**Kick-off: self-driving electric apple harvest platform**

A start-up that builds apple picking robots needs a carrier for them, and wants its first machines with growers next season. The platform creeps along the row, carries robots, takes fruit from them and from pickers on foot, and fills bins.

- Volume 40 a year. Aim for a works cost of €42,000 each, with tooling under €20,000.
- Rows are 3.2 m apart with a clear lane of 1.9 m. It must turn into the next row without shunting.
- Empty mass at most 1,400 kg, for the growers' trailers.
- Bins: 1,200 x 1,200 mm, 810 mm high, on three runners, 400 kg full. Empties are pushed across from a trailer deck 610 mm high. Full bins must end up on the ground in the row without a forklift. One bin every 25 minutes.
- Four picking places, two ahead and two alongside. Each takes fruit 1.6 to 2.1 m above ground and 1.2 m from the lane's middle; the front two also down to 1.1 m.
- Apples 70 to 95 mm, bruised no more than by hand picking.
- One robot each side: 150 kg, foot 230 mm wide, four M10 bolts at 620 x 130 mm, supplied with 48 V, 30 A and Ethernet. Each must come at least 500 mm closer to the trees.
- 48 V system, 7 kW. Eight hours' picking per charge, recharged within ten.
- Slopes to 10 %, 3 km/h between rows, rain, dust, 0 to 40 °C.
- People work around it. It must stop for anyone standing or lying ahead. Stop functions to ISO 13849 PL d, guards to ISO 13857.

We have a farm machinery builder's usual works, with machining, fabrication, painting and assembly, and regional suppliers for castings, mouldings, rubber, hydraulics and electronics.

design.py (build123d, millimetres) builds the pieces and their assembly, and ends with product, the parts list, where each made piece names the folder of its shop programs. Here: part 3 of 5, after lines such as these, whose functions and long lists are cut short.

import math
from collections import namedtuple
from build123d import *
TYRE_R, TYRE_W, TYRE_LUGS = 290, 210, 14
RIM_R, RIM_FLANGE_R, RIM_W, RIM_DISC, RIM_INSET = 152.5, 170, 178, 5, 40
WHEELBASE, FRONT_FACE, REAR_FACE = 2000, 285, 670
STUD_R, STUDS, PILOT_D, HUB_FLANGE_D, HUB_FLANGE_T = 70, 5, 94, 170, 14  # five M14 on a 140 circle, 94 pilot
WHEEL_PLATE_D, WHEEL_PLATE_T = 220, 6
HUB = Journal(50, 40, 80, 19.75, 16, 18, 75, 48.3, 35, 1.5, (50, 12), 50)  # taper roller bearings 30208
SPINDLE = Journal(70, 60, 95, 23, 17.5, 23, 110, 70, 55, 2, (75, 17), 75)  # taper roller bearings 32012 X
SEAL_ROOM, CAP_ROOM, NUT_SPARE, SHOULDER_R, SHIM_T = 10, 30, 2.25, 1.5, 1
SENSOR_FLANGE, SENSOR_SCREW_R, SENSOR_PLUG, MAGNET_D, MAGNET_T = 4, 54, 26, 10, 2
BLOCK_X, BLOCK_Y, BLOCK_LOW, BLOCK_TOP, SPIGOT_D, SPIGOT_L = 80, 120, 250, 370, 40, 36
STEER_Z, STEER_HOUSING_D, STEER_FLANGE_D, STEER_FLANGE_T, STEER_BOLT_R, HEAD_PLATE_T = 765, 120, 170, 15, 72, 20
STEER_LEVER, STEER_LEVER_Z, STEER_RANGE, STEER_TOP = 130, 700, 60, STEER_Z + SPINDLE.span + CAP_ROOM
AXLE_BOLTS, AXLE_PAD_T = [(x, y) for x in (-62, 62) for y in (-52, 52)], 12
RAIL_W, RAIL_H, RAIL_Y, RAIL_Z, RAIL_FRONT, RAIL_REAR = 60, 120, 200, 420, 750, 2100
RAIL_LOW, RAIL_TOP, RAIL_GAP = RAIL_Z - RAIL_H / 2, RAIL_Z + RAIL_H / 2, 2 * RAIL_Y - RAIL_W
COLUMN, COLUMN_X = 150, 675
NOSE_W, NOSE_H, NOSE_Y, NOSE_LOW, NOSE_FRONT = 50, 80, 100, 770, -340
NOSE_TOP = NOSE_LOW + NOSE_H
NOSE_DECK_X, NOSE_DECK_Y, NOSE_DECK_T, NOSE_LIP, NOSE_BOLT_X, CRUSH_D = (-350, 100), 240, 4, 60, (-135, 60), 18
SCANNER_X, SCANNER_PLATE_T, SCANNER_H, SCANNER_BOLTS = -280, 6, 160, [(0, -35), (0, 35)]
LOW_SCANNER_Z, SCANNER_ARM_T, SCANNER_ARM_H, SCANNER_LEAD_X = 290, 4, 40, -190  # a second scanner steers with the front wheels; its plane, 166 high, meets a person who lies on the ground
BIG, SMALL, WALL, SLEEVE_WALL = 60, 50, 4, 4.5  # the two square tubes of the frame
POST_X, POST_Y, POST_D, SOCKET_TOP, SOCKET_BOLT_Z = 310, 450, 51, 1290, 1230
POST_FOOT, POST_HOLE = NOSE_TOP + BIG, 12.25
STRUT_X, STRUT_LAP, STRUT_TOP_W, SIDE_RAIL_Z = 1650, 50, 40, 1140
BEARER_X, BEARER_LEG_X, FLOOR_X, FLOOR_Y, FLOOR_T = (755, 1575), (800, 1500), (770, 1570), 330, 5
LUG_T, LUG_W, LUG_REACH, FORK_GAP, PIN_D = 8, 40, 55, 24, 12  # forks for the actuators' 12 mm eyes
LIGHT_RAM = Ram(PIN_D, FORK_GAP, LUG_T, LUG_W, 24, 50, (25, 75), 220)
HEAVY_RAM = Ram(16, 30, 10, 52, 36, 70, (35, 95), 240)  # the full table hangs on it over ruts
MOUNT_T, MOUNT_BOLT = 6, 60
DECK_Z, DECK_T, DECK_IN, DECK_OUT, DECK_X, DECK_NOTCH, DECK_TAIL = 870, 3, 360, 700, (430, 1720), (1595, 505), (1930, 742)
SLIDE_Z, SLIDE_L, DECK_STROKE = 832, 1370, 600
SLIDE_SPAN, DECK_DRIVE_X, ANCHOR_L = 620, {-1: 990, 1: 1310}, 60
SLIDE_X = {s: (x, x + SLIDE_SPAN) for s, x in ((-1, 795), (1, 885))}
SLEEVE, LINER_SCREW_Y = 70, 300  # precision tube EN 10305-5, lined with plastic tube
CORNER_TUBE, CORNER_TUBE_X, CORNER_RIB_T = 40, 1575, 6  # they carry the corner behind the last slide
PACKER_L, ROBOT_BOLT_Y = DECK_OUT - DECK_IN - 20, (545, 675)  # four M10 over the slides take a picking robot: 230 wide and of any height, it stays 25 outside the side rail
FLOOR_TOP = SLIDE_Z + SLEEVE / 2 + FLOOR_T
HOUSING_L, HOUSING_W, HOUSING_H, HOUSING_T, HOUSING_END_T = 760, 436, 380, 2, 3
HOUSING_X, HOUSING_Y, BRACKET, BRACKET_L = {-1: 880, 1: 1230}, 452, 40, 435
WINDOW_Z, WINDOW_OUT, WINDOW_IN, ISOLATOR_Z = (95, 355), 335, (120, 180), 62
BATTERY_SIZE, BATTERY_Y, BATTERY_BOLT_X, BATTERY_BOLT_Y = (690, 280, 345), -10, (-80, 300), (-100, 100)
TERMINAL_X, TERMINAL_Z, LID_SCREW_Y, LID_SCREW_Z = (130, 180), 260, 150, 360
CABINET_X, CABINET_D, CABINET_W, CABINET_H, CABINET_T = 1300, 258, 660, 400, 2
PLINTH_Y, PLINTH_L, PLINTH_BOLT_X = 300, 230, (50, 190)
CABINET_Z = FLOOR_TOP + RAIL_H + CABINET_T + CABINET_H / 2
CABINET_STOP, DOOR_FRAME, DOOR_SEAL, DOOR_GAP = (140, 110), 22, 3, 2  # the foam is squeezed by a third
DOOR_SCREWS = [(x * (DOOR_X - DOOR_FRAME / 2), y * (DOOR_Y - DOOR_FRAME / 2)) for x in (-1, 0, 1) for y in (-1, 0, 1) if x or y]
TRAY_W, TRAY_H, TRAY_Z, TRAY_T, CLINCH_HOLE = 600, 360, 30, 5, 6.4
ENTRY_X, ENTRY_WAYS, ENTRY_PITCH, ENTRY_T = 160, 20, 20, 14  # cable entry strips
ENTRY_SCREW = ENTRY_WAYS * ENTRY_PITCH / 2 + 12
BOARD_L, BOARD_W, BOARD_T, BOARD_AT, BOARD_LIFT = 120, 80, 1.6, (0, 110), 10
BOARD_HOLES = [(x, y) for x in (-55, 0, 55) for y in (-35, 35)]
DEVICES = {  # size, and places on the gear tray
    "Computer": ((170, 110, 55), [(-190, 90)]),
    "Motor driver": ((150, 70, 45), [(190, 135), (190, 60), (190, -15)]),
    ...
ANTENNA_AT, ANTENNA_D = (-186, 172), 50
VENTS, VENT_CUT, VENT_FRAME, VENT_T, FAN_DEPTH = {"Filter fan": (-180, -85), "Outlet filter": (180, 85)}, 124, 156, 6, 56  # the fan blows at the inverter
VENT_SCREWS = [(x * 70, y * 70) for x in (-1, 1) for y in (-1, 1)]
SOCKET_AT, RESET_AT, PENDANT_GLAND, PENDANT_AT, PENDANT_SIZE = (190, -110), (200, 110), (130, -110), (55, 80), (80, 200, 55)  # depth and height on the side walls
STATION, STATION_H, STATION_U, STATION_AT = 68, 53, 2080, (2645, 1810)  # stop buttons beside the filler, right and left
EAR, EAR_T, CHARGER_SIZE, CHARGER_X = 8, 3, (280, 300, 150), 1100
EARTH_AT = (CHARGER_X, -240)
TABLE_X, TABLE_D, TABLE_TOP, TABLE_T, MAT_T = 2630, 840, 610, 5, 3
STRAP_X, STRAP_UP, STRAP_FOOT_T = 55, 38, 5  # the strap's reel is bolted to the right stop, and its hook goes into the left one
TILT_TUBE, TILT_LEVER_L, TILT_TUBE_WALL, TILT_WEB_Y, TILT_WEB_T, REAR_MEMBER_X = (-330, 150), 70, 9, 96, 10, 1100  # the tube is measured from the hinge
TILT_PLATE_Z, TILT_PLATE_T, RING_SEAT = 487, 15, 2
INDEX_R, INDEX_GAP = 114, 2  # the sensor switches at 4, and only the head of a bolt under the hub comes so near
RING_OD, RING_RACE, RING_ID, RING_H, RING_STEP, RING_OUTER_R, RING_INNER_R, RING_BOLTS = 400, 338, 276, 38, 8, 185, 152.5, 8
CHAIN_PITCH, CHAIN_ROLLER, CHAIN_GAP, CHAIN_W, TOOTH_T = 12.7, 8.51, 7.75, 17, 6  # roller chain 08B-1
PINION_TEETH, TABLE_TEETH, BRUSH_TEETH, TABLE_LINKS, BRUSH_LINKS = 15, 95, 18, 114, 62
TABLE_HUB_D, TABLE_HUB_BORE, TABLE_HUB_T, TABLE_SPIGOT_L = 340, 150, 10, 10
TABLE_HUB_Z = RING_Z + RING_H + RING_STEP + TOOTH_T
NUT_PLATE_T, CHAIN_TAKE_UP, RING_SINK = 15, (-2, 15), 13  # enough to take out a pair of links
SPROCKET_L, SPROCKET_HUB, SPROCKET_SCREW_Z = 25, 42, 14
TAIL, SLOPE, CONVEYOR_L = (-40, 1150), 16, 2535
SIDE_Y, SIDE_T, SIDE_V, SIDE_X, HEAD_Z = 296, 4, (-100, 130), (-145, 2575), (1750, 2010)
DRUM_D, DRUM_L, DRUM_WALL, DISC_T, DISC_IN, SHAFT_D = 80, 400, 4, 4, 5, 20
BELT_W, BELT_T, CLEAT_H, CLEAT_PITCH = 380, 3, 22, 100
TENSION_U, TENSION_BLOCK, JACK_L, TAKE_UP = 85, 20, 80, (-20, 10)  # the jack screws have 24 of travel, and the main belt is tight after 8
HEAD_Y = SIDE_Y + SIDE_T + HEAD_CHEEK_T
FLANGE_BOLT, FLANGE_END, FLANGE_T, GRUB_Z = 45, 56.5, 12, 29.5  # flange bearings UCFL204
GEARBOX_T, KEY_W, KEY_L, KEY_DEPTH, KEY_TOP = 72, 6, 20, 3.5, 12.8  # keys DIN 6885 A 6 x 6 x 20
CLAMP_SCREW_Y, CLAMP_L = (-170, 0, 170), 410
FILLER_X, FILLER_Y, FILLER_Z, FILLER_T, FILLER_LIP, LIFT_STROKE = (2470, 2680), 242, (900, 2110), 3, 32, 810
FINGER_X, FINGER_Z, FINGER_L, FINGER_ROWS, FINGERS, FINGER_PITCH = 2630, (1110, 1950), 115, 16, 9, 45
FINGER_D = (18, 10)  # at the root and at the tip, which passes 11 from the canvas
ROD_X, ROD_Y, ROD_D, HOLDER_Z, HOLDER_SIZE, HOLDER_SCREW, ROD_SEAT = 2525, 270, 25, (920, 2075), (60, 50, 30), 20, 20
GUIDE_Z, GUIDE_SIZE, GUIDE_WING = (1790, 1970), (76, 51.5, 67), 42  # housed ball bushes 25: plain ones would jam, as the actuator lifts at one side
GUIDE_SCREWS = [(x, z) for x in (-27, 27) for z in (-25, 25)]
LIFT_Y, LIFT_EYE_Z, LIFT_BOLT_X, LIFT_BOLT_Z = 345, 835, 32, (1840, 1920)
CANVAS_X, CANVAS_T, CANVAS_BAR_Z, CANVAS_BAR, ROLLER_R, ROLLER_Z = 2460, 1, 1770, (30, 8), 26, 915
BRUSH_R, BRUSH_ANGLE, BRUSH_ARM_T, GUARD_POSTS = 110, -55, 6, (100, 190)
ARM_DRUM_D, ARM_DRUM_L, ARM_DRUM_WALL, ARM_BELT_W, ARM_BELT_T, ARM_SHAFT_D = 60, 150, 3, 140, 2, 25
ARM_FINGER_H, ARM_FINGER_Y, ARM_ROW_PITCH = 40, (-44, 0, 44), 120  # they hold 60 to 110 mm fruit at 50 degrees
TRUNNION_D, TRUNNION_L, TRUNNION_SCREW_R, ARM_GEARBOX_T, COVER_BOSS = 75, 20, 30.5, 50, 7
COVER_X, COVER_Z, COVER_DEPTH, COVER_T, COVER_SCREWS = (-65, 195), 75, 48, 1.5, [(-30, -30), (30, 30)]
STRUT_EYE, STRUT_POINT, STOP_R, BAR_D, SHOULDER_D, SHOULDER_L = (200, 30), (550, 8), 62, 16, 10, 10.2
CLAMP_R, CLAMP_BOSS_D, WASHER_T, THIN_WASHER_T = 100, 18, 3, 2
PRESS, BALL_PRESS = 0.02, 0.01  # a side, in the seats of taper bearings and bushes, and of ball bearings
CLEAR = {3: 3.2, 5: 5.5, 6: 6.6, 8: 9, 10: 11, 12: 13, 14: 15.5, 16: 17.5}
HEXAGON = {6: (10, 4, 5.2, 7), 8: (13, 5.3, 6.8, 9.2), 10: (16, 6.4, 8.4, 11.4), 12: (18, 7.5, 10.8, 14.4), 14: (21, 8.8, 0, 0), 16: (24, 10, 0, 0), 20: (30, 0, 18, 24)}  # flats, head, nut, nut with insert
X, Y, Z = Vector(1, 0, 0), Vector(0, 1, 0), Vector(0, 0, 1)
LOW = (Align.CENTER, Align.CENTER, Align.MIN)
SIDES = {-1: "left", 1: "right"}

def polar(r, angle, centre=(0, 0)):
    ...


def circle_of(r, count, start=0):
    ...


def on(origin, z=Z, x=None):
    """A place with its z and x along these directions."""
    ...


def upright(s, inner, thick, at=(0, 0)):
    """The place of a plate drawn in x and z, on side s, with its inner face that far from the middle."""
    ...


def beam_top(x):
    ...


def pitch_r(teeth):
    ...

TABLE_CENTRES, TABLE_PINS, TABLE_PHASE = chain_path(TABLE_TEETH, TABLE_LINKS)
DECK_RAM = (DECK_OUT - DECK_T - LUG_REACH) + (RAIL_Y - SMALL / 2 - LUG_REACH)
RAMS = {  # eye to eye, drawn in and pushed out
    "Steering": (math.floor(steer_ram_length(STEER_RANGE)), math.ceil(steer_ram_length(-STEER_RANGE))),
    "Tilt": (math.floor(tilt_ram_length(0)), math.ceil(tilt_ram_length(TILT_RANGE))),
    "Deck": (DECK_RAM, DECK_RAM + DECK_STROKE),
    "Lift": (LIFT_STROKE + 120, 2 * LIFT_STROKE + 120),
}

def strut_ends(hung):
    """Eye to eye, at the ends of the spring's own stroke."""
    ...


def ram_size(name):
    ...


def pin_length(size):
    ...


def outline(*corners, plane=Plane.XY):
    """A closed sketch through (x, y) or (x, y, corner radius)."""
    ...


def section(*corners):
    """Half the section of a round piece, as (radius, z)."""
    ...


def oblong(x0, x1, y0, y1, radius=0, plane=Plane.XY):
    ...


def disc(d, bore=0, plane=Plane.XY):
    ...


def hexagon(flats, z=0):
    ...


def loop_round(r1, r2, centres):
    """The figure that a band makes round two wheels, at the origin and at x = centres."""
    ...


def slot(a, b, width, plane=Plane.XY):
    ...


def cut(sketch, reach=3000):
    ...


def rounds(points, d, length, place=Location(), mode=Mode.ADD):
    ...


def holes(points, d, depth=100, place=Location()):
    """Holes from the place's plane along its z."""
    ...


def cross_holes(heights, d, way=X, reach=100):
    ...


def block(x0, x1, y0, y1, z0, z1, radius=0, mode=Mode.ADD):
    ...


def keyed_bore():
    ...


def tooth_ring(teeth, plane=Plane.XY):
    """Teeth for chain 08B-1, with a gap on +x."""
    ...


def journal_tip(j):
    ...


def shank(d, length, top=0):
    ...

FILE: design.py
def make_flange_housing():
    with BuildPart() as housing:
        extrude(outline((-FLANGE_END, -10, 8), (0, -32, 30), (FLANGE_END, -10, 8), (FLANGE_END, 10, 8), (0, 32, 30), (-FLANGE_END, 10, 8)), FLANGE_T)
        revolve(section((0, FLANGE_T), (28, FLANGE_T), (27, 25.5), (23.5, 25.5), (23.5, 23.5), (0, 23.5)), Axis.Z)
        cut(disc(28.3))
        holes([(0, 0)], 47, 6.5)
        holes([(s * FLANGE_BOLT, 0) for s in SIDES], 12)
    return housing.part


def make_flange_insert():
    with BuildPart() as ring:
        extrude(disc(28.2, SHAFT_D, Plane.XY.offset(2.3)), 31)
        holes([(0, 0)], 6, 20, on((0, 0, GRUB_Z), Y))
    return ring.part


def make_hinge_bush():
    with BuildPart() as bush:
        revolve(section((12.5, -21.5), (15.4, -21.5), (16, -20.9), (16, 0), (19.5, 0), (19.5, 3.5), (12.5, 3.5)), Axis.Z)
    return bush.part


def make_clamp_lever():
    with BuildPart() as lever:
        for x, z, w, h in ((0, 22, 7, 5.5), (24, 27, 6, 4.6), (50, 38, 7, 4.8), (78, 42, 7.5, 4.4)):
            with BuildSketch(Plane.YZ.offset(x)):
                with Locations((0, z)):
                    Ellipse(w, h)
        loft()
        revolve(section((0, 0), (8, 0), (8, 8), (11, 8), (9.7, 31, 2), (0, 31)), Axis.Z)
        shank(10, 25)
    return lever.part


def square_plug(size):
    inside = size / 2 - WALL + 2 * PRESS
    with BuildPart() as plug:
        block(-size / 2, size / 2, -size / 2, size / 2, 0, 4, 6)
        block(-inside, inside, -inside, inside, -14, 0, 3)
        block(3 - inside, inside - 3, 3 - inside, inside - 3, -14, 0, mode=Mode.SUBTRACT)
    return plug.part


def round_plug(d, wall):
    r = d / 2 + 2 * PRESS
    with BuildPart() as plug:
        revolve(section((r - wall, -14), (r - wall, 0), (r, 0), (r, 6, 4), (0, 6), (0, 2), (r - wall - 3, 2), (r - wall - 3, -14)), Axis.Z)
    return plug.part


# ---------------------------------------------------------------- wheels, drives, belts
def make_tyre():
    def both(half):
        return half + [(c[0], -c[1], *c[2:]) for c in half[::-1]]

    w, bead = TYRE_W / 2, RIM_W / 2
    with BuildPart() as lug:  # one tractor bar
        with Locations(Rot(0, 0, 184) * Pos(TYRE_R - 35, 0, 52) * Rot(40, 0, 0)):
            Box(80, 26, 160)
        revolve(section(*both([(TYRE_R - 60, w - 4), (TYRE_R, w - 4, 30)])), Axis.Z, mode=Mode.INTERSECT)
    with BuildPart() as tyre:
        revolve(section(*both([(RIM_R, bead), (RIM_FLANGE_R + 1, bead), (RIM_FLANGE_R + 25, w - 1, 30), (TYRE_R - 18, w - 1, 50)])), Axis.Z)
        with PolarLocations(0, TYRE_LUGS):
            add([lug.part, lug.part.mirror(Plane.XY).rotate(Axis.Z, 180 / TYRE_LUGS)])
    return tyre.part


def make_rim():
    outer, inner, well = RIM_W / 2 - RIM_INSET, -RIM_W / 2 - RIM_INSET, RIM_R - 4
    with BuildPart() as rim:
        revolve(section((RIM_FLANGE_R, outer + 5, 2), (RIM_FLANGE_R, outer), (RIM_R, outer), (RIM_R, inner), (RIM_FLANGE_R, inner), (RIM_FLANGE_R, inner - 5, 2), (well, inner - 5, 6), (well - 8, -40, 20), (well - 8, 4),
                        (116, 0), (PILOT_D / 2, 0), (PILOT_D / 2, RIM_DISC), (116, RIM_DISC), (well - 8, 12, 8), (well, outer + 5, 6)), Axis.Z)
        holes(circle_of(STUD_R, STUDS), CLEAR[14])
    return rim.part


AXLE_END, SADDLE_TOP = REAR_FACE - HUB_FLANGE_T - 6, RAIL_LOW - AXLE_PAD_T - TYRE_R
MOTOR_TERMINAL, BRAKE_TERMINAL, ENCODER_TERMINAL = (-300, 0, 120), (-520, 0, 75), (-555, -35, 0)


def make_drive_axle():
    """Differential, two stages, motor, spring brake and encoder as sold."""
    half = [(0, AXLE_END), (60, AXLE_END, 4), (60, AXLE_END - 70), (45, AXLE_END - 95), (45, 125), (115, 70, 20)]
    with BuildPart() as axle:
        revolve(outline(*half, *[(c[0], -c[1], *c[2:]) for c in half[::-1]]), Axis.Y)
        revolve(outline((-60, 0), (-60, 72), (-170, 72), (-170, 102), (-190, 102), (-190, 92), (-460, 92, 10), (-460, 75), (-540, 75, 5), (-540, 35), (-575, 35, 5), (-575, 0)), Axis.X)
        block(MOTOR_TERMINAL[0] - 50, MOTOR_TERMINAL[0] + 50, -45, 45, 60, MOTOR_TERMINAL[2], 8)
        for s in SIDES:
            block(-85, 85, s * RAIL_Y - 72, s * RAIL_Y + 72, SADDLE_TOP - 26, SADDLE_TOP, 10)
            holes([(x, s * RAIL_Y + y) for x, y in AXLE_BOLTS], 16, 26, Pos(0, 0, SADDLE_TOP - 26))
            holes([(0, 0)], 45.1, 120, on((0, s * AXLE_END, 0), -s * Y))
    return axle.part


def make_axle_flange():
    r, rim, back, end = PILOT_D / 2 - 0.05, HUB_FLANGE_D / 2, AXLE_END - REAR_FACE, CAP_ROOM
    with BuildPart() as half_shaft:
        revolve(section((0, back - 119.9), (22.5, back - 119.9), (22.5, back + 0.1), (40, back + 0.1), (40, -HUB_FLANGE_T), (rim, -HUB_FLANGE_T), (rim, 0), (r, 0), (r, end - 1), (r - 1, end), (HUB.outside / 2, end), (HUB.outside / 2, 10), (0, 10)), Axis.Z)
        holes(circle_of(STUD_R, STUDS), 14, HUB_FLANGE_T, Pos(0, 0, -HUB_FLANGE_T))
    return half_shaft.part


RAM_MOTOR, TILT_MOTOR = LIGHT_RAM.tube + 6, HEAVY_RAM.tube + 6  # the motor lies beside the tube


def ram_tube(name, start):
    """The tube of an actuator from start, with the room in which its nut travels."""
    (short, long), size = RAMS[name], ram_size(name)
    mouth = short - size.gear[0] - 10
    rounds([(0, 0)], size.tube, mouth - start, Pos(0, 0, start))
    holes([(0, 0)], size.tube - 9.9, long - short + 20.4, Pos(0, 0, mouth + short - long - 40.2))
    holes([(0, 0)], size.rod + 0.1, 30, Pos(0, 0, mouth - 25))


def actuator(name):
    """Electric actuator with an eye at each end; the rear one is the origin, the motor lies at -x."""
    eye, size = Plane.YZ if name == "Deck" else Plane.XZ, ram_size(name)
    half, (back, front) = size.tube / 2 + 3, size.gear
    with BuildPart() as body:
        block(-3 * half, half, -half, half, back, front, 20)
        extrude(slot((0, 0), (0, back + 1), 2.5 * size.pin, eye), size.gap / 2 - 0.25, both=True)
        rounds([(-2 * half, 0)], 2 * half - 2, size.length - front, Pos(0, 0, front))
        ram_tube(name, front)
        cross_holes([0], size.pin + 0.05, eye.z_dir)
    return body.part


LIFT_TOP, LIFT_MOTOR, LIFT_MOTOR_END = LIFT_EYE_Z + RAMS["Lift"][1], (-38, 24), 230


def make_lift_actuator():
    """It hangs rod down by a foot on its tube, with the gear head on top."""
    foot = HEAD_Y - LIFT_Y
    with BuildPart() as body:
        revolve(section((0, 0), (42, 0, 22), (42, 70, 12), (0, 70)), Axis.Z)
        rounds([LIFT_MOTOR], 44, LIFT_MOTOR_END - 30, Pos(0, 0, 30))
        low, top = LIFT_TOP - LIFT_BOLT_Z[1] - 15, LIFT_TOP - LIFT_BOLT_Z[0] + 15
        block(-LIFT_BOLT_X - 10, LIFT_BOLT_X + 10, -foot - 8, -foot, low, top)
        block(-16, 16, 0, -foot, low, top)
        ram_tube("Lift", 60)
        holes([(s * LIFT_BOLT_X, LIFT_TOP - z) for s in SIDES for z in LIFT_BOLT_Z], CLEAR[8], 8, on((0, -foot, 0), -Y))
    return body.part

def ram(name):
    """The rod of that actuator; its eye is the origin."""
    (short, long), size = RAMS[name], ram_size(name)
    end, nut, neck = short - long - size.gear[0] - 50, size.tube / 2 - 5, size.boss / 2 + 4
    with BuildPart() as rod:
        revolve(section((0, end), (nut, end), (nut, end + 20), (size.rod / 2, end + 20), (size.rod / 2, -neck), (0, -neck)), Axis.Z)
        extrude(slot((0, 4 - neck), (0, 0), size.rod + 2, Plane.XZ), size.gap / 2 - 0.25, both=True)
        cross_holes([0], size.pin + 0.05, Y)
    return rod.part


STRUT_T = 9.8


def gas_tube(hung):
    """Lockable gas spring 10/22; the tube's eye is the origin."""
    short, long = strut_ends(hung)
    with BuildPart() as tube:
        revolve(section((0, 16), (11, 16, 4), (11, short - 40, 2), (0, short - 40)), Axis.Z)
        extrude(slot((0, 0), (0, 12), 18, Plane.XZ), STRUT_T / 2, both=True)
        holes([(0, 0)], 18.1, long - short + 14, Pos(0, 0, 28))
        holes([(0, 0)], 9.9, short, Pos(0, 0, 30))
        cross_holes([0], SHOULDER_D + 0.1, Y)
    return tube.part


def gas_rod(hung):
    end = 30 - strut_ends(hung)[0]
    with BuildPart() as rod:
        revolve(section((0, end), (9, end), (9, end + 10), (STRUT_T / 2, end + 10), (STRUT_T / 2, -20), (0, -20)), Axis.Z)
        extrude(slot((0, -22), (0, 0), 18, Plane.XZ), STRUT_T / 2, both=True)
        extrude(outline((0, -24), (34, -34), (34, -30), (0, -18), plane=Plane.XZ), 3, both=True)  # release lever
        cross_holes([0], SHOULDER_D + 0.1, Y)
    return rod.part


GEARMOTOR_END, ARM_MOTOR_END = (230, -35, GEARBOX_T / 2), (175, -22, ARM_GEARBOX_T / 2 + 3)


def output_room(thick):
    revolve(section((0, 0), (17.55, 0), (17.55, 9.9), (24.1, 9.9), (24.1, thick - 9.9), (17.55, thick - 9.9), (17.55, thick), (0, thick)), Axis.Z, mode=Mode.SUBTRACT)


def make_gearmotor():
    """250 W worm gearmotor; it seats on z = 0, the motor points to +x."""
    x, y, z = GEARMOTOR_END
    with BuildPart() as case:
        block(-60, 60, -68, 44, 0, GEARBOX_T, 18)
        rounds([(0, 0)], 68, x - 45, on((45, y, z), X))
        output_room(GEARBOX_T)
        holes([(s * FLANGE_BOLT, 0) for s in SIDES], CLEAR[10])
    return case.part


def make_arm_gearmotor():
    x, y, z = ARM_MOTOR_END
    with BuildPart() as case:
        block(-42, 42, -48, 42, 0, ARM_GEARBOX_T, 12)
        rounds([(0, 0)], 54, x - 36, on((36, y, z), X))
        rounds(COVER_SCREWS, 12, COVER_BOSS, Pos(0, 0, ARM_GEARBOX_T))
        output_room(ARM_GEARBOX_T)
        holes(circle_of(TRUNNION_SCREW_R, 3, 60), CLEAR[5])
        holes(COVER_SCREWS, 5, 10, Pos(0, 0, ARM_GEARBOX_T + COVER_BOSS - 10))
    return case.part


def worm_wheel(thick):
    revolve(section((0, 0.5), (17.5, 0.5), (17.5, 10), (24, 10), (24, thick - 10), (17.5, thick - 10), (17.5, thick - 0.5), (0, thick - 0.5)), Axis.Z)


def hollow_output(thick):
    with BuildPart() as output:
        worm_wheel(thick)
        keyed_bore()
    return output.part


TABLE_CHAIN_Z = TABLE_HUB_Z - TOOTH_T / 2


def make_table_output():
    """Solid output shaft, sold with its key."""
    teeth = TILT_PLATE_Z - TABLE_CHAIN_Z
    with BuildPart() as output:
        worm_wheel(GEARBOX_T)
        revolve(section((0, 1), (12.5, 1), (12.5, teeth + SPROCKET_L - TOOTH_T / 2), (SHAFT_D / 2, teeth + SPROCKET_L - TOOTH_T / 2), (SHAFT_D / 2, teeth - 4), (0, teeth - 4)), Axis.Z)
        block(0, SHAFT_D / 2 + KEY_W - KEY_DEPTH, -KEY_W / 2, KEY_W / 2, teeth + 1, teeth + 1 + KEY_L)
    return output.part


def sprocket(teeth):
    with BuildPart() as wheel:
        extrude(tooth_ring(teeth), TOOTH_T / 2, both=True)
        extrude(disc(SPROCKET_HUB), SPROCKET_L - TOOTH_T / 2)
        keyed_bore()
        holes([(0, 0)], 6, 30, on((0, 0, SPROCKET_SCREW_Z), Y))
    return wheel.part


def chain(teeth, centres, pins):
    """Rollers between two bands as wide as its pins are long."""
    r1, r2 = pitch_r(PINION_TEETH), pitch_r(teeth)
    with BuildPart() as links:
        extrude(loop_round(r1 + 5.5, r2 + 5.5, centres), CHAIN_W / 2, both=True)
        cut(loop_round(r1 - 5.5, r2 - 5.5, centres))
        cut(loop_round(r1 + 6, r2 + 6, centres), CHAIN_GAP / 2)
        rounds(pins, CHAIN_ROLLER, CHAIN_GAP + 2, Pos(0, 0, -CHAIN_GAP / 2 - 1))
    return links.part


def make_slewing_outer():
    r = RING_RACE / 2
    with BuildPart() as ring:
        revolve(section((r + 0.05, 0), (RING_OD / 2, 0), (RING_OD / 2, RING_H), (r + 0.05, RING_H), (r + 0.05, 29), (r + 6.05, 23), (r + 0.05, 17)), Axis.Z)
        holes(circle_of(RING_OUTER_R, RING_BOLTS, 22.5), CLEAR[10])
        holes(circle_of(RING_OUTER_R, RING_BOLTS, 22.5), 18, place=Pos(0, 0, RING_H - RING_SINK))
    return ring.part


def make_slewing_inner():
    r, top = RING_RACE / 2, RING_H + RING_STEP
    with BuildPart() as ring:
        revolve(section((RING_ID / 2, RING_STEP), (r, RING_STEP), (r, 17), (r + 6, 23), (r, 29), (r, top), (RING_ID / 2, top)), Axis.Z)
        holes(circle_of(RING_INNER_R, RING_BOLTS, 22.5), 10)
    return ring.part


def round_belt(centres, r, count):
    """Places at even steps round a belt whose drums lie along z, at x = 0 and centres; their z points outward."""
    places, arc = [], math.pi * r
    for k in range(count):
        s = (k + 0.5) * 2 * (centres + arc) / count
        back, s = divmod(s, centres + arc)
        angle = 90 - max(s - centres, 0) * 180 / arc
        point = polar(r, angle, (min(s, centres), 0))
        place = on(Vector(point), Vector(polar(1, angle)), Z)
        places.append(Pos(centres, 0) * Rot(0, 0, 180) * place if back else place)
    return places


def band(centres, drum, thick, width):
    """Drawn without its lacing."""
    extrude(slot((0, 0), (centres, 0), drum + 2 * thick), width / 2, both=True)
    cut(slot((0, 0), (centres, 0), drum))


def make_main_belt():
    r = DRUM_D / 2 + BELT_T - 1
    with BuildPart() as belt:
        band(CONVEYOR_L, DRUM_D, BELT_T, BELT_W)
        with Locations(*round_belt(CONVEYOR_L, r, round(2 * (CONVEYOR_L + math.pi * r) / CLEAT_PITCH))):
            Box(BELT_W - 10, 5, CLEAT_H + 1, align=LOW)
    return belt.part


def make_finger_belt():
    centres = FINGER_Z[1] - FINGER_Z[0]
    with BuildPart() as belt:
        band(centres, DRUM_D, BELT_T, BELT_W)
        with Locations(*[row * Pos((k - (FINGERS - 1) / 2) * FINGER_PITCH, 0) for row in round_belt(centres, DRUM_D / 2 + BELT_T - 1.5, FINGER_ROWS) for k in range(FINGERS)]):
            Cone(FINGER_D[0] / 2, FINGER_D[1] / 2, FINGER_L + 1.5, align=LOW)
    return belt.part


def arm_belt(length):
    r = ARM_DRUM_D / 2 + ARM_BELT_T - 1
    with BuildPart() as belt:
        band(length, ARM_DRUM_D, ARM_BELT_T, ARM_BELT_W)
        with Locations(*[row * Pos(y, 0) for row in round_belt(length, r, round(2 * (length + math.pi * r) / ARM_ROW_PITCH)) for y in ARM_FINGER_Y]):
            Cone(7, 4, ARM_FINGER_H + 1, align=LOW)
    return belt.part


BRUSH_L = 380


def make_brush():
    """Rows of bristles on a plastic core."""
    with BuildPart() as brush:
        extrude(outline(*[polar(r, 15 * k + turn) for k in range(24) for r, turn in ((45, 0), (BRUSH_R, 3), (BRUSH_R, 12))]), BRUSH_L / 2, both=True)
        extrude(disc(36), BRUSH_L / 2 + 16, both=True)
        cut(disc(SHAFT_D))
        holes([(0, 0)], 6, 30, on((0, 0, BRUSH_L / 2 + 8), Y))
    return brush.part


def make_canvas_roller():
    """The tube, which its spring turns on the spindle."""
    with BuildPart() as roller:
        extrude(disc(2 * ROLLER_R, 16.1), CLAMP_L / 2 + 2, both=True)
        holes([(0, 0)], 24.1, 20.2, Pos(0, 0, -10.1))
    return roller.part


def make_roller_spindle():
    end = FILLER_Y - FILLER_T
    with BuildPart() as spindle:
        extrude(disc(16), end, both=True)
        extrude(disc(24), 10, both=True)
        for s in SIDES:
            holes([(0, 0)], 8, 18, on((0, 0, s * end), -s * Z))
    return spindle.part


def make_bin_strap():
    """Its foot seats on z = 0, round the bolt. The strap is wound in, and its hook lies at the mouth; the ratchet inside isn't drawn."""
    reel = Plane((-55, 0, 30), x_dir=X, z_dir=-Y)
    with BuildPart() as strap:
        block(-85, 15, -18, 18, 0, STRAP_FOOT_T, 6)
        extrude(disc(56, plane=reel), 18, both=True)
        extrude(slot((0, 14), (-70, 30), 12, reel), 21, both=True)  # the ratchet's handle
        extrude(oblong(0, 75, 10, 12, plane=reel), 12.5, both=True)
        extrude(outline((70, 14), (70, 8), (96, 8, 3), (96, -6, 3), (84, -6), (84, -12), (102, -12, 9), (102, 14, 9), plane=reel), 3, both=True)
        holes([(0, 0)], CLEAR[10], STRAP_FOOT_T)
    return strap.part


def make_guide_block():
    """It seats on z = 0, and the rod runs along y."""
    (w, depth, length), bush = GUIDE_SIZE, on((0, 0, SIDE_Y - ROD_Y), Y)
    half = [(w / 2, 0), (w / 2, GUIDE_WING), (18, GUIDE_WING), (14, depth)]
    with BuildPart() as guide:
        extrude(outline(*half, *[(-x, z) for x, z in half[::-1]], plane=Plane.XZ), length / 2, both=True)
        for end in (bush, bush * Rot(180, 0, 0)):  # the bush lies deep, and its wipers deeper
            for d, start in ((40, 29.5), (34, 28.3), (ROD_D + 0.04, 0)):
                holes([(0, 0)], d, length, end * Pos(0, 0, start))
        holes(GUIDE_SCREWS, 7, depth)
        holes(GUIDE_SCREWS, 8, 18)
    return guide.part


def make_guide_rod():
    with BuildPart() as rod:
        extrude(disc(ROD_D - 0.01), HOLDER_Z[1] - HOLDER_Z[0] - HOLDER_SIZE[2] + 2 * ROD_SEAT)
        chamfer(rod.edges().filter_by(GeomType.CIRCLE), 0.5)
    return rod.part


# ---------------------------------------------------------------- electrics
def make_battery():
    """Drawn like its housing, with x across."""
    length, width, height = BATTERY_SIZE
    with BuildPart() as battery:
        block(-BATTERY_Y - width / 2, -BATTERY_Y + width / 2, -length / 2, length / 2, 0, height - 30, 10)
        block(-BATTERY_Y - width / 2 - 3, -BATTERY_Y + width / 2 + 3, -length / 2 - 3, length / 2 + 3, height - 30, height, 12)
        rounds([(x, TERMINAL_Z - HOUSING_T) for x in TERMINAL_X], 24, 20, on((-BATTERY_Y - width / 2 - 20, 0, 0), X))
        holes([(y, x) for x in BATTERY_BOLT_X for y in BATTERY_BOLT_Y], 10, 22)
    return battery.part


def device(size):
    """A finned case with an ear at each end and a terminal strip on top."""
    length, width, height = size
    with BuildPart() as case:
        block(-length / 2 - 2 * EAR, length / 2 + 2 * EAR, -width / 2, width / 2, 0, EAR_T, 4)
        block(-length / 2, length / 2, -width / 2, width / 2, EAR_T, height - 8, 4)
        block(6 - length / 2, length / 2 - 6, -8, 8, height - 8, height)
        for y in range(16, int(width / 2) - 4, 12):
            with Locations((0, y, height - 8), (0, -y, height - 8)):
                Box(length - 12, 3, 6, align=LOW)
        holes([(s * (length / 2 + EAR), 0) for s in SIDES], CLEAR[5], EAR_T)
    return case.part


def make_cable_entry():
    """Each way is a membrane that closes round its cable, or stays shut; drawn as a plain hole."""
    half = ENTRY_WAYS * ENTRY_PITCH / 2
    with BuildPart() as entry:
        block(-half - 22, half + 22, -19, 19, 0, ENTRY_T, 6)
        holes([((k + 0.5) * ENTRY_PITCH - half, 0) for k in range(ENTRY_WAYS)], 14)
        holes([(s * ENTRY_SCREW, 0) for s in SIDES], CLEAR[5])
    return entry.part


def make_gland():
    with BuildPart() as gland:
        extrude(hexagon(25), 7)
        revolve(section((0, -9), (10, -9), (10, 10), (12, 10), (12, 26, 5), (0, 26)), Axis.Z)
        cut(disc(13))
    return gland.part


def make_clinch_nut():
    with BuildPart() as nut:
        revolve(section((2.5, -0.9), (CLINCH_HOLE / 2, -0.9), (CLINCH_HOLE / 2, 0), (4.35, 0), (4.35, 2), (2.5, 2)), Axis.Z)
    return nut.part


def plain_nut(d, flats, height):
    with BuildPart() as nut:
        extrude(hexagon(flats), height)
        cut(disc(d))
    return nut.part


def make_stop_button():
    with BuildPart() as button:
        revolve(section((0, -45), (10.5, -45), (10.5, -13), (11, -13), (11, 0), (14.7, 0), (14.7, 11), (9, 11), (9, 20), (20, 22), (20, 37, 7), (0, 39)), Axis.Z)
    return button.part


def make_reset_button():
    with BuildPart() as button:
        revolve(section((0, -45), (10.5, -45), (10.5, -13), (11, -13), (11, 0), (14.7, 0), (14.7, 11, 2), (11, 11), (11, 9.5), (0, 9.5)), Axis.Z)
    return button.part


def make_stop_station():
    half = STATION / 2
    with BuildPart() as station:
        block(-half - 2 * EAR, half + 2 * EAR, -15, 15, 0, EAR_T, 4)
        block(-half, half, -half, half, 0, STATION_H, 8)
        revolve(section((0, STATION_H), (14.7, STATION_H), (14.7, STATION_H + 11), (9, STATION_H + 11), (9, STATION_H + 20), (20, STATION_H + 22), (20, STATION_H + 37, 7), (0, STATION_H + 39)), Axis.Z)
        holes([(s * (half + EAR), 0) for s in SIDES], CLEAR[5], EAR_T)
    return station.part


def make_pendant():
    """It hangs by the magnet in its back, z = 0: stop button, two keys for the decks, two for the table, and the joystick."""
    width, length, height = PENDANT_SIZE
    with BuildPart() as pendant:
        block(-width / 2, width / 2, -length / 2, length / 2, 0, height, 18)
        for points, d, rise in (([(0, 68)], 38, 24), ([(x, y) for x in (-18, 18) for y in (-5, 25)], 20, 4), ([(0, -55)], 34, 8), ([(0, -55)], 14, 36)):
            rounds(points, d, rise, Pos(0, 0, height))
    return pendant.part


def make_antenna():
    with BuildPart() as antenna:
        revolve(section((0, -9), (10, -9), (10, 0), (ANTENNA_D / 2, 0), (ANTENNA_D / 2 - 3, 22, 10), (0, 22)), Axis.Z)
    return antenna.part


def make_robot_socket():
    """With its cap on."""
    with BuildPart() as socket:
        extrude(hexagon(25), 5)
        revolve(section((0, -9), (10, -9), (10, 5), (13, 5), (13, 22, 2), (0, 22)), Axis.Z)
    return socket.part


def vent(depth):
    """A louvred frame that seats on z = 0, with its filter mat, and the fan if it is deep enough, behind."""
    rim, case = VENT_FRAME / 2, VENT_CUT / 2 - 0.5
    with BuildPart() as frame:
        block(-rim, rim, -rim, rim, 0, VENT_T, 6)
        block(-case, case, -case, case, -depth, 0, 3)
        for y in range(-48, 49, 12):
            cut(oblong(-54, 54, y - 2.5, y + 2.5))
        holes(VENT_SCREWS, CLEAR[5])
    return frame.part


def make_isolator():
    with BuildPart() as switch:
        revolve(section((0, -50), (10.5, -50), (10.5, -13), (11, -13), (11, 0), (28, 0), (28, 12, 3), (0, 12)), Axis.Z)
        extrude(slot((-40, 0), (40, 0), 30, Plane.XY.offset(12)), 22)
    return switch.part


def make_proximity_sensor():
    """M12 x 1 with its lock nut; it looks along -z, the nut seats on z = 0."""
    with BuildPart() as sensor:
        extrude(hexagon(17), 4)
        rounds([(0, 0)], 12, 35, Pos(0, 0, -FILLER_T))
    return sensor.part


INDEX_REACH = TABLE_HUB_Z - TABLE_SPIGOT_L - WASHER_T - HEXAGON[12][1] - INDEX_GAP - TILT_PLATE_Z


def make_index_sensor():
    with BuildPart() as sensor:
        extrude(hexagon(17), 4)
        rounds([(0, 0)], 12, INDEX_REACH + 14, Pos(0, 0, -INDEX_REACH))
    return sensor.part


def make_scanner():
    """It hangs from z = 0, its window below."""
    with BuildPart() as scanner:
        block(-52, 52, -52, 52, -100, 0, 14)
        revolve(section((0, -100), (50, -100), (42, 12 - SCANNER_H), (45, 12 - SCANNER_H), (45, -SCANNER_H, 4), (0, -SCANNER_H)), Axis.Z)
        holes(SCANNER_BOLTS, 6, 12, Pos(0, 0, -12))
    return scanner.part


# ---------------------------------------------------------------- the machine, laid out in the order in which it is built
PLACES, BODIES, JOINS, ORDER = {}, {"frame": []}, [], []
JOINTS, LOOPS, COUPLES, DRIVES, STOPS, TOOLS, CABLES, WHEELS = [], [], [], [], [], [], [], []


def numbers(vector):
    return [round(v, 4) + 0.0 for v in Vector(vector)]


class Bench:
    """Where work is done: it knows the body that copies go on, the frame that places are given in, and the list of steps."""

    def __init__(self, body="frame", frame=Location(), steps=ORDER):
        self.body, self.frame, self.steps = body, frame, steps

    def on(self, body=None, place=Location()):
        return Bench(body or self.body, self.frame * place, self.steps)

    def aside(self, body=None, place=Location()):
        return Bench(body or self.body, self.frame * place, [])

    def point(self, point=(0, 0, 0)):
        return numbers((self.frame * Pos(Vector(point))).position)

    def way(self, way):
        return numbers((self.frame * Pos(Vector(way).normalized())).position - self.frame.position)

    def path(self, *moves):
        return [numbers(Vector(self.way(move)) * move.length) for move in moves]

    def lay(self, name, place=Location(), body=None):
        PLACES.setdefault(name, []).append(self.frame * place)
        copy = f"{name}-{len(PLACES[name])}"
        BODIES.setdefault(body or self.body, []).append(copy)
        return copy

    def put(self, copies, way=Z, travel=60, then=()):
        """then: the moves that lead on from the first one to the outside."""
        if isinstance(way, str):
            self.steps.append({"put": copies, "in_place": way})
        elif then:
            self.steps.append({"put": copies, "path": self.path(Vector(way) * travel, *then)})
        else:
            self.steps.append({"put": copies, "from": self.way(way), "travel": travel} if self.steps else {"put": copies})

    def fit(self, name, place=Location(), way=Z, travel=60, then=(), **joins):
        """One copy in a step of its own; joins are given as weld=[copies] and the like."""
        copy = self.lay(name, place)
        self.put([copy], way, travel, then)
        for how, others in joins.items():
            join(copy, how, *others)
        return copy

    def unit(self, parts, place=Location(), way=Z, travel=60):
        """The parts of a bought unit, as (name, body) or (name, body, place), in one step."""
        copies = [self.lay(part[0], place * part[2] if len(part) > 2 else place, part[1]) for part in parts]
        self.put(copies, way, travel)
        return copies

    def drive_in(self, name, places, travel=None, then=()):
        """Screws, nuts and rivets, each from its own +z."""
        batches, length = {}, name.rpartition("x")[2]
        travel = travel or (int(length) + 2 if length.isdigit() else 20)
        for place in places:
            batches.setdefault(tuple(numbers(Plane(place).z_dir)), []).append(self.lay(name, place))
        for way, copies in batches.items():
            self.put(copies, way, travel, then)
        return [copy for copies in batches.values() for copy in copies]

    def bolt(self, d, length, places, grip, then=()):
        """Through bolts with self-locking nuts."""
        self.drive_in(f"Bolt M{d}x{length}", places)
        self.drive_in(f"Nut M{d}", [place * on((0, 0, -grip), -Z) for place in places], length - grip + 0.5, then)

    def bring(self, name, group, way=Z, travel=100, then=()):
        self.steps.append({"group": name, "steps": group.steps})
        if len(self.steps) > 1:
            self.put(["@" + name], way, travel, then)
        else:
            self.steps.append({"put": ["@" + name]})

    def joint(self, name, kind, parent, at, axis, **more):
        JOINTS.append({"name": name, "type": kind, "on": parent, "moves": name, "at": self.point(at), "axis": self.way(axis), **more})

    def clevis(self, place, then=(), size=LIGHT_RAM):
        pin, nut, travel = ("Tilt pin", "Nut M12", 72) if size is HEAVY_RAM else ("Fork pin", "Nut M10", 60)
        self.drive_in(pin, [place * Pos(0, 0, -pin_length(size) / 2)], travel, then)
        self.drive_in(nut, [place * on((0, 0, -pin_length(size) / 2), -Z)])

    def jack_screw(self, place, then=()):
        """It pushes on the end of a flange bearing that lies about this place, along its z, and is locked against its block."""
        screw = self.aside(place=place)
        bolt = screw.fit(f"Bolt M8x{JACK_L}", Pos(0, 0, FLANGE_END + JACK_L))
        screw.fit("Lock nut M8", Pos(0, 0, TENSION_U + TENSION_BLOCK), -Z, 60)
        self.bring(f"{bolt} with its nut", screw, Plane(place).z_dir, 50, then)

    def fork(self, root, reach, pin, *to, lug="Clevis lug", size=LIGHT_RAM):
        """Two lugs welded on at root; returns the place of their pin."""
        for offset in (size.gap / 2, -size.gap / 2 - size.lug):
            self.fit(lug, on(Vector(root) + pin * offset, pin, reach.cross(pin)), reach, 20, weld=to)
        return on(Vector(root) + reach * LUG_REACH, pin)

    def ball_bearing(self, size, place, outer_body, inner_body, way):
        return self.unit([(f"Bearing {size} outer", outer_body), (f"Bearing {size} inner", inner_body)], place, way, 30)


def join(copy, how, *others):
    JOINS.extend([copy, other, how] for other in others)


def drive(joint, by, rated, peak, speed, **more):
    DRIVES.append({"joint": joint, "by": by, "rated": rated, "peak": peak, "speed": speed, **more})


def build_chassis(b):
    """One MAG weldment."""
    def across(x, z, length):
        return on((x, -length / 2, z), Y, -X)

    def plugs(x, z, length, name, tube):
        ends.extend((name, on((x, s * length / 2, z), s * Y), s * Y, tube) for s in SIDES)

    ends, forks = [], {}
    rails = {-1: b.fit("Rail", on((RAIL_FRONT, -RAIL_Y, RAIL_Z), X))}
    front = b.fit("Front member", across(RAIL_FRONT + RAIL_W / 2, RAIL_Z, RAIL_GAP), Y, weld=[rails[-1]])
    rear = b.fit("Rear member", across(REAR_MEMBER_X, RAIL_Z, RAIL_GAP), Y, weld=[rails[-1]])
    rails[1] = b.fit("Rail", on((RAIL_FRONT, RAIL_Y, RAIL_Z), X), Y, weld=[front, rear])
    forks["tilt"] = b.fork((REAR_MEMBER_X + RAIL_W / 2, 0, RAIL_Z), X, Y, rear, lug="Anchor lug", size=HEAVY_RAM)
    for s in SIDES:
        b.fit("Axle pad", Pos(WHEELBASE, s * RAIL_Y, RAIL_LOW - AXLE_PAD_T), -Z, weld=[rails[s]])
        for x in BATTERY_BOLT_X:
            b.fit("Battery bracket", on((HOUSING_X[s] - s * x, s * (RAIL_Y + RAIL_W / 2), RAIL_LOW + BRACKET), s * Y, s * X), s * Y, weld=[rails[s]])
    column = b.fit("Column", Pos(COLUMN_X, 0, RAIL_LOW), -X, weld=[front])
    for z in (-FORK_GAP / 2 - LUG_T, FORK_GAP / 2):
        b.fit("Steering collar", Pos(COLUMN_X, 0, STEER_LEVER_Z + z), Z, 180, weld=[column])
    forks["steering"] = on((COLUMN_X, -STEER_LEVER, STEER_LEVER_Z))
    b.fit("Column cap", Pos(COLUMN_X, 0, NOSE_TOP), weld=[column])
    nose = [b.fit("Nose rail", on((NOSE_FRONT, s * NOSE_Y, NOSE_LOW + NOSE_H / 2), X), s * Y, weld=[column]) for s in SIDES]
    for s, rail in zip(SIDES, nose):
        for x in NOSE_BOLT_X:
            b.fit("Crush sleeve", Pos(x, s * NOSE_Y, NOSE_LOW), Z, 90, weld=[rail])
    b.fit("Head plate", Pos(0, 0, NOSE_LOW), -Z, weld=nose)
    b.fit("Scanner plate", Pos(SCANNER_X, 0, NOSE_LOW - SCANNER_PLATE_T), -Z, weld=nose)
    legs = {s: [b.fit("Bearer leg", Pos(x, s * RAIL_Y, RAIL_TOP), weld=[rails[s]]) for x in BEARER_LEG_X] for s in SIDES}
    low = SLIDE_Z - SLEEVE / 2
    bearers = {s: b.fit("Bearer", on((BEARER_X[0], s * RAIL_Y, low - SMALL / 2), X), weld=legs[s]) for s in SIDES}
    for s in SIDES:
        stub = b.fit("Anchor stub", Pos(DECK_DRIVE_X[s], -s * RAIL_Y, low), weld=[bearers[-s]])
        forks[s] = b.fork((DECK_DRIVE_X[s], -s * (RAIL_Y - SMALL / 2), SLIDE_Z), s * Y, -s * X, stub)
    sleeves = [b.fit("Deck sleeve", across(x, SLIDE_Z, 2 * FLOOR_Y), weld=bearers.values()) for s in SIDES for x in SLIDE_X[s]]
    floor = b.fit("Floor", Pos(0, 0, FLOOR_TOP - FLOOR_T), weld=sleeves)
    for s in SIDES:
        b.fit("Plinth", on((CABINET_X, s * PLINTH_Y, FLOOR_TOP + RAIL_H / 2), X), weld=[floor])
    wide = 2 * POST_Y + BIG
    beams = [b.fit("Cross beam", across(x, z + BIG / 2, wide), weld=under) for x, z, under in ((POST_X, NOSE_TOP, nose), (STRUT_X, RAIL_TOP, rails.values()))]
    plugs(POST_X, NOSE_TOP + BIG / 2, wide, "Plug 60", beams[0])
    plugs(STRUT_X, RAIL_TOP + BIG / 2, wide, "Plug 60", beams[1])
    sockets, tops = [], []
    for s in SIDES:
        sockets.append(b.fit("Post socket", Pos(POST_X, s * POST_Y, POST_FOOT), weld=[beams[0]]))
        strut = b.fit("Strut", Pos(STRUT_X, s * POST_Y, RAIL_TOP + BIG), weld=[beams[1]])
        tops.append(b.fit("Strut top", Pos(STRUT_X + (SMALL - STRUT_TOP_W) / 2 - SLEEVE_WALL, s * POST_Y, SOCKET_TOP - STRUT_LAP), weld=[strut]))
        b.fit("Side rail", on((POST_X + BIG / 2, s * POST_Y, SIDE_RAIL_Z), X), s * Y, weld=[sockets[-1], strut])
    for name, x, length, under in (("Front beam", POST_X, 2 * POST_Y - BIG, sockets), ("Rear beam", STRUT_X, 2 * POST_Y + SMALL, tops)):
        beam = b.fit(name, across(x, beam_top(x) - SMALL / 2, length), -X, 70, weld=under)
        for s in SIDES:
            b.fit("Conveyor lug", upright(s, SIDE_Y + SIDE_T, MOUNT_T, (x, beam_top(x))), weld=[beam])
    plugs(STRUT_X, beam_top(STRUT_X) - SMALL / 2, 2 * POST_Y + SMALL, "Plug 50", beam)
    return ends, forks


def taper_bearings(b, housing, name, j):
    """Two taper roller bearings, their spacer, its shims and the seal, into a housing that lies on the bench."""
    bearing = [(f"{name} bearing cup", b.body), (f"{name} bearing cone", "steering")]
    join(b.unit(bearing, on((0, 0, j.width), -Z), -Z, 45)[0], "press", housing)
    b.on("steering").fit(f"{name} spacer", Pos(0, 0, j.cone), Z, j.span + CAP_ROOM)
    b.on("steering").fit(f"{name} shim", Pos(0, 0, j.span + j.width - j.cone - SHIM_T), Z, 45)
    join(b.unit(bearing, Pos(0, 0, j.span), Z, 45)[0], "press", housing)
    b.fit(f"{name} seal", Pos(0, 0, -SEAL_ROOM), -Z, 20, press=[housing])


def build_wheel(b, x, s, face, hub):
    wheel = b.on(place=on((x, s * face, TYRE_R), s * Y))
    wheel.fit("Hub cap", Pos(0, 0, CAP_ROOM), Z, 20, press=[hub])
    tyre = b.lay("Tyre", on((x, s * (face - RIM_INSET), TYRE_R), Y))
    wheel.put([wheel.lay("Rim"), tyre], Z, 220)
    wheel.fit("Wheel plate", Pos(0, 0, RIM_DISC))
    wheel.drive_in("Bolt M14x25", [Pos(*p, RIM_DISC + WHEEL_PLATE_T) for p in circle_of(STUD_R, STUDS)])
    b.joint(b.body, "hinge", "frame" if x else "steering", (x, s * face, TYRE_R), -Y)
    WHEELS.append([b.body, tyre])


def build_running_gear(b, forks):
    head = b.aside(place=Pos(0, 0, STEER_Z))
    housing = head.fit("Steering housing")
    taper_bearings(head, housing, "Spindle", SPINDLE)
    b.bring("steering head", head, -Z, 170)
    b.drive_in("Bolt M10x35", [on((*p, NOSE_LOW - STEER_FLANGE_T), -Z) for p in circle_of(STEER_BOLT_R, 6)])
    fork = b.aside("steering")
    axle = fork.fit("Axle block", Pos(0, 0, TYRE_R))
    spindle = fork.fit("Spindle", Pos(0, 0, BLOCK_TOP), weld=[axle])
    for s in SIDES:
        fork.fit("Stub axle", on((0, s * BLOCK_Y / 2, TYRE_R), s * Y), s * Y, weld=[axle])
    for z in (-FORK_GAP / 2 - LUG_T, FORK_GAP / 2):
        fork.fit("Steering lever", on((0, 0, STEER_LEVER_Z + z), Z, -Y), Z, 240, weld=[spindle])
    fork.fit("Scanner arm", on((0, 0, LOW_SCANNER_Z + SCANNER_ARM_T), -Z, -Y), -X, weld=[axle])
    b.bring("steering fork", fork, -Z, 170)
    b.joint("steering", "hinge", "frame", (0, 0, STEER_Z), Z, range=[-STEER_RANGE, STEER_RANGE])
    b.on("steering").drive_in("Spindle nut", [Pos(0, 0, STEER_Z + SPINDLE.span + SPINDLE.width)])
    b.on("steering").fit("Magnet", Pos(0, 0, STEER_Z + journal_tip(SPINDLE)), glue=[spindle])
    b.fit("Steering sensor", Pos(0, 0, STEER_TOP))
    b.drive_in("Screw M5x12", [Pos(*p, STEER_TOP + SENSOR_FLANGE) for p in circle_of(SENSOR_SCREW_R, 3, 60)])
    eye, pin = (COLUMN_X, -STEER_LEVER, STEER_LEVER_Z), (0, -STEER_LEVER, STEER_LEVER_Z)
    parts = b.unit([("Steering actuator", "steering actuator"), ("Steering ram", "steering ram", Pos(0, 0, COLUMN_X))], on(eye, -X), -Y)
    b.clevis(forks["steering"] * Rot(180, 0, 0))
    b.on("steering").clevis(on(pin, -Z))
    b.joint("steering actuator", "hinge", "frame", eye, Z, range=[-7, 7])
    b.joint("steering ram", "slide", "steering actuator", pin, -X, range=[length - COLUMN_X for length in RAMS["Steering"]])
    LOOPS.append({"between": ["steering ram", "steering"], "at": list(pin), "axis": [0, 0, 1]})
    drive("steering", parts, 400, 520, 15, brake=True)  # 8 kN on the 52 mm of lever that are left at full lock
    for s, side in SIDES.items():
        body, seat = f"{side} front wheel", on((0, s * (FRONT_FACE - HUB.span), TYRE_R), s * Y)
        group = b.aside(body, seat)
        hub = group.fit("Hub")
        taper_bearings(group, hub, "Hub", HUB)
        b.bring(f"{side} hub", group, s * Y, 140)
        b.on("steering").drive_in("Hub nut", [seat * Pos(0, 0, HUB.span + HUB.width)])
        build_wheel(b.on(body), 0, s, FRONT_FACE, hub)


def build_rear_axle(b):
    """It goes on after the table's hinge pin and actuator."""
    case, *flanges = b.unit([("Drive axle", "frame"), *[("Axle flange", f"{side} rear wheel", on((0, s * REAR_FACE, 0), s * Y)) for s, side in SIDES.items()]], Pos(WHEELBASE, 0, TYRE_R), -Z, 150)
    b.drive_in("Bolt M16x35", [Pos(WHEELBASE + x, s * RAIL_Y + y, RAIL_LOW) for s in SIDES for x, y in AXLE_BOLTS])
    for (s, side), hub in zip(SIDES.items(), flanges):
        build_wheel(b.on(f"{side} rear wheel"), WHEELBASE, s, REAR_FACE, hub)
        drive(f"{side} rear wheel", [case, hub], 640, 1400, 200, brake=True)


def housing_place(s):
    return on((HOUSING_X[s], s * HOUSING_Y, RAIL_LOW + BRACKET), Z, s * Y)


def panel_part(b, name, nut, place, panel):
    b.drive_in(name, [place], 60)
    b.drive_in(nut, [place * on((0, 0, -panel), -Z)], 50)


def clinch_nuts(b, sheet, screws, grip):
    for nut in b.drive_in("Clinch nut", [screw * on((0, 0, -grip), -Z) for screw in screws]):
        join(nut, "press", sheet)


def build_battery(b, s):
    box = b.aside(place=housing_place(s))
    housing = box.fit("Battery housing")
    grip = HOUSING_END_T + HOUSING_T
    screws = {k: [on((x, k * (HOUSING_L / 2 + grip), LID_SCREW_Z), k * Y) for x in (-LID_SCREW_Y, LID_SCREW_Y)] for k in SIDES}
    for k in SIDES:
        end = box.fit("Housing end", upright(k, HOUSING_L / 2, HOUSING_END_T), k * Y, weld=[housing])
        clinch_nuts(box, end, screws[k], grip)
    panel_part(box, "Isolator", "Switch nut", on((HOUSING_W / 2, 0, ISOLATOR_Z), X), HOUSING_T)
    for y in TERMINAL_X:
        panel_part(box, "Gland", "Gland nut", on((-HOUSING_W / 2, y, TERMINAL_Z), -X), HOUSING_T)
    box.fit("Battery", Pos(0, 0, HOUSING_T), Z, 390)
    box.fit("Housing lid", on((0, 0, HOUSING_H + HOUSING_T), -Z, Y))
    box.drive_in("Screw M5x8", screws[-1] + screws[1])
    b.bring(f"{SIDES[s]} housing", box, s * Y, 520)
    b.on(place=housing_place(s)).drive_in("Bolt M10x20", [on((y, x, -WALL), -Z) for x in BATTERY_BOLT_X for y in BATTERY_BOLT_Y])

def line_sleeves(b):
    for s in SIDES:
        for x in SLIDE_X[s]:
            b.fit("Deck liner", on((x, -FLOOR_Y, SLIDE_Z), Y, -X), s * Y, 2 * FLOOR_Y + 10)
            b.drive_in("Screw M6x8", [on((x, k * LINER_SCREW_Y, SLIDE_Z - SLEEVE / 2), -Z) for k in SIDES])


def build_deck(b, s, anchor):
    body = f"{SIDES[s]} deck"
    deck, edge, under = b.aside(body), DECK_OUT - DECK_T, DECK_Z - DECK_T
    top = deck.fit("Deck plate", on((0, 0, under if s > 0 else DECK_Z), s * Z))
    packers = [deck.fit("Deck packer", on((x, s * (DECK_IN + DECK_OUT) / 2, SLIDE_Z + SMALL / 2), s * Y, -s * X), -Z, weld=[top]) for x in SLIDE_X[s]]
    skirt = deck.fit("Deck skirt", upright(s, edge, DECK_T), s * Y, weld=[top])
    deck.fit("Deck front", on((DECK_X[0], 0, 0), X) if s > 0 else on((DECK_X[0] + DECK_T, 0, 0), -X, -Y), -Z, 90, weld=[top, skirt])
    down = Vector(DECK_TAIL[0] - DECK_X[1], 0, DECK_TAIL[1] - DECK_Z).normalized()
    tail = on((DECK_X[1], 0, under), down.cross(Y), down)
    deck.fit("Deck tail", tail if s > 0 else tail * on((0, 0, DECK_T), -Z), weld=[skirt, top])
    tube = deck.fit("Corner tube", on((CORNER_TUBE_X, s * edge, under - CORNER_TUBE / 2), -s * Y), -Z, weld=[top, skirt])
    deck.fit("Corner rib", upright(s, DECK_NOTCH[1] + 5, CORNER_RIB_T, (CORNER_TUBE_X + CORNER_TUBE / 2, under)), -Z, weld=[top, tube])
    deck.fit("Kick plate", upright(s, DECK_IN, DECK_T), weld=[top])
    for x, packer in zip(SLIDE_X[s], packers):
        deck.fit("Deck slide", on((x, s * edge, SLIDE_Z), -s * Y), -Z, weld=[packer, skirt])
    pin = deck.fork((DECK_DRIVE_X[s], s * edge, SLIDE_Z), -s * Y, -s * X, skirt, top, lug="Deck lug")
    parts = deck.unit([("Deck actuator", f"{body} actuator"), ("Deck ram", f"{body} ram", Pos(0, 0, DECK_RAM) * Rot(0, 0, 90))], on(anchor.position, s * Y, s * X), -s * Y)
    deck.clevis(pin)
    b.bring(body, deck, s * Y, 1060)
    b.clevis(anchor, (-150 * Z, 100 * s * X, -370 * Z))
    b.joint(body, "slide", "frame", (DECK_DRIVE_X[s], s * DECK_IN, SLIDE_Z), s * Y, range=[0, DECK_STROKE])
    b.joint(f"{body} actuator", "hinge", "frame", anchor.position, X, range=[-0.1, 0.1])
    b.joint(f"{body} ram", "slide", f"{body} actuator", pin.position, s * Y, range=[0, DECK_STROKE])
    LOOPS.append({"between": [f"{body} ram", body], "at": numbers(pin.position), "axis": [1, 0, 0]})
    drive(body, parts, 2500, 3000, 50, brake=True)  # loaded and fully out it presses on its liners with 9.4 kN, and drags with 1.9 kN at a friction of 0.2
    TOOLS.append({"on": top, "at": [sum(SLIDE_X[s]) / 2, s * sum(ROBOT_BOLT_Y) / 2, DECK_Z], "payload_kg": 150})


CABINET = on((CABINET_X, 0, CABINET_Z), X)


def cabinet_wall(s, at):
    """On the outside of a side wall, in the cabinet's frame; y is up."""
    return on((s * CABINET_W / 2, at[1], at[0]), s * X, -s * Z)


def station_screws(place):
    return [place * Pos(s * (STATION / 2 + EAR), 0, EAR_T) for s in SIDES]


def fit_station(b, place):
    b.fit("Stop station", place, Plane(place).z_dir)
    b.drive_in("Screw M5x10", station_screws(place))


def fit_device(b, name, size, place):
    b.fit(name, place, Plane(place).z_dir, 250)
    b.drive_in("Screw M5x8", [place * Pos(s * (size[0] / 2 + EAR), 0, EAR_T) for s in SIDES])


def build_cabinet(b):
    box = b.aside()
    inside = box.on(place=CABINET)
    body = inside.fit("Cabinet body")
    inside.fit("Gear tray", on((0, 0, TRAY_Z), -Z), Z, 260, weld=[body])
    walls = [body]
    for s, name in ((-1, "Cabinet bottom"), (1, "Cabinet top")):
        end = box.fit(name, Pos(CABINET_X, 0, CABINET_Z + s * CABINET_H / 2 - CABINET_T * (s < 0)), s * Z, weld=[body])
        entry = on((CABINET_X + ENTRY_X, 0, CABINET_Z + s * (CABINET_H / 2 + CABINET_T)), s * Z, Y)
        screws = [entry * Pos(k * ENTRY_SCREW, 0, ENTRY_T) for k in SIDES]
        clinch_nuts(box, end, screws, ENTRY_T + CABINET_T)
        box.fit("Cable entry", entry, s * Z)
        box.drive_in("Screw M5x20", screws)
        walls.append(end)
    rim, grip = inside.aside(), 2 * CABINET_T + DOOR_GAP
    door_screws = [Pos(*p, CABINET_D + grip) for p in DOOR_SCREWS]
    frame = rim.fit("Door frame", Pos(0, 0, CABINET_D))
    clinch_nuts(rim, frame, door_screws, grip)
    inside.bring("door rim", rim, Z, 20)
    join(frame, "weld", *walls)
    b.bring("cabinet", box, Z, 100)
    for k, x in zip(SIDES, PLINTH_BOLT_X):  # the bolts go in through the door, the nuts through the plinths' open ends
        heads = [Pos(CABINET_X + x, s * PLINTH_Y, FLOOR_TOP + RAIL_H + CABINET_T) for s in SIDES]
        b.drive_in("Bolt M8x20", heads, 50, (300 * X,))
        b.drive_in("Nut M8", [head * on((0, 0, -CABINET_T - 5), -Z) for head in heads], 14, (70 * k * X,))
    inside = b.on(place=CABINET)
    panel_part(inside, "Antenna", "Gland nut", on((*ANTENNA_AT, 0), -Z), CABINET_T)
    for name, (size, places) in DEVICES.items():
        for x, y in places:
            fit_device(inside, name, size, Pos(x, y, TRAY_Z))
    feet = [Pos(BOARD_AT[0] + x, BOARD_AT[1] + y, TRAY_Z) for x, y in BOARD_HOLES]
    inside.drive_in("Standoff M3x10", feet)
    inside.fit("Interface board", Pos(*BOARD_AT, TRAY_Z + BOARD_LIFT), Z, 250)
    inside.drive_in("Screw M3x6", [foot * Pos(0, 0, BOARD_LIFT + BOARD_T) for foot in feet])
    for s in SIDES:
        panel_part(inside, "Stop button", "Switch nut", cabinet_wall(s, CABINET_STOP), CABINET_T)
        panel_part(inside, "Robot socket", "Gland nut", cabinet_wall(s, SOCKET_AT), CABINET_T)
    panel_part(inside, "Reset button", "Switch nut", cabinet_wall(1, RESET_AT), CABINET_T)
    panel_part(inside, "Gland", "Gland nut", cabinet_wall(1, PENDANT_GLAND), CABINET_T)
    inside.fit("Pendant", cabinet_wall(1, PENDANT_AT), X, 20, magnet=[body])
    cover, back = inside.aside(), CABINET_D + grip - CABINET_T
    door = cover.fit("Cabinet door", Pos(0, 0, back))
    for name, at in VENTS.items():
        screws = [Pos(*at, back + CABINET_T + VENT_T) * Pos(p) for p in VENT_SCREWS]
        clinch_nuts(cover, door, screws, VENT_T + CABINET_T)
        cover.fit(name, Pos(*at, back + CABINET_T), Z, 70)
        cover.drive_in("Screw M5x12", screws)
    cover.fit("Door seal", Pos(0, 0, back - DOOR_SEAL), -Z, 70, glue=[door])
    inside.bring("door", cover, Z, 70)
    inside.drive_in("Screw M5x10", door_screws)
    fit_device(b, "Charger", CHARGER_SIZE, Pos(CHARGER_X, 0, FLOOR_TOP))
    b.drive_in("Screw M5x8", [Pos(*EARTH_AT, FLOOR_TOP)])  # for the charger's earth lead alone


def fit_sprocket(b, name, place, way):
    """It is sold with its set screw in it."""
    sold_as = b.aside(place=place)
    wheel = sold_as.fit(name)
    sold_as.drive_in("Set screw M6x10", [on((0, SHAFT_D / 2 + 10, SPROCKET_SCREW_Z), Y)])
    b.bring(f"{b.body} sprocket", sold_as, way, 40)
    return wheel


TABLE_DRIVE = on((TABLE_X - TABLE_CENTRES, 0, TILT_PLATE_Z), -Z)
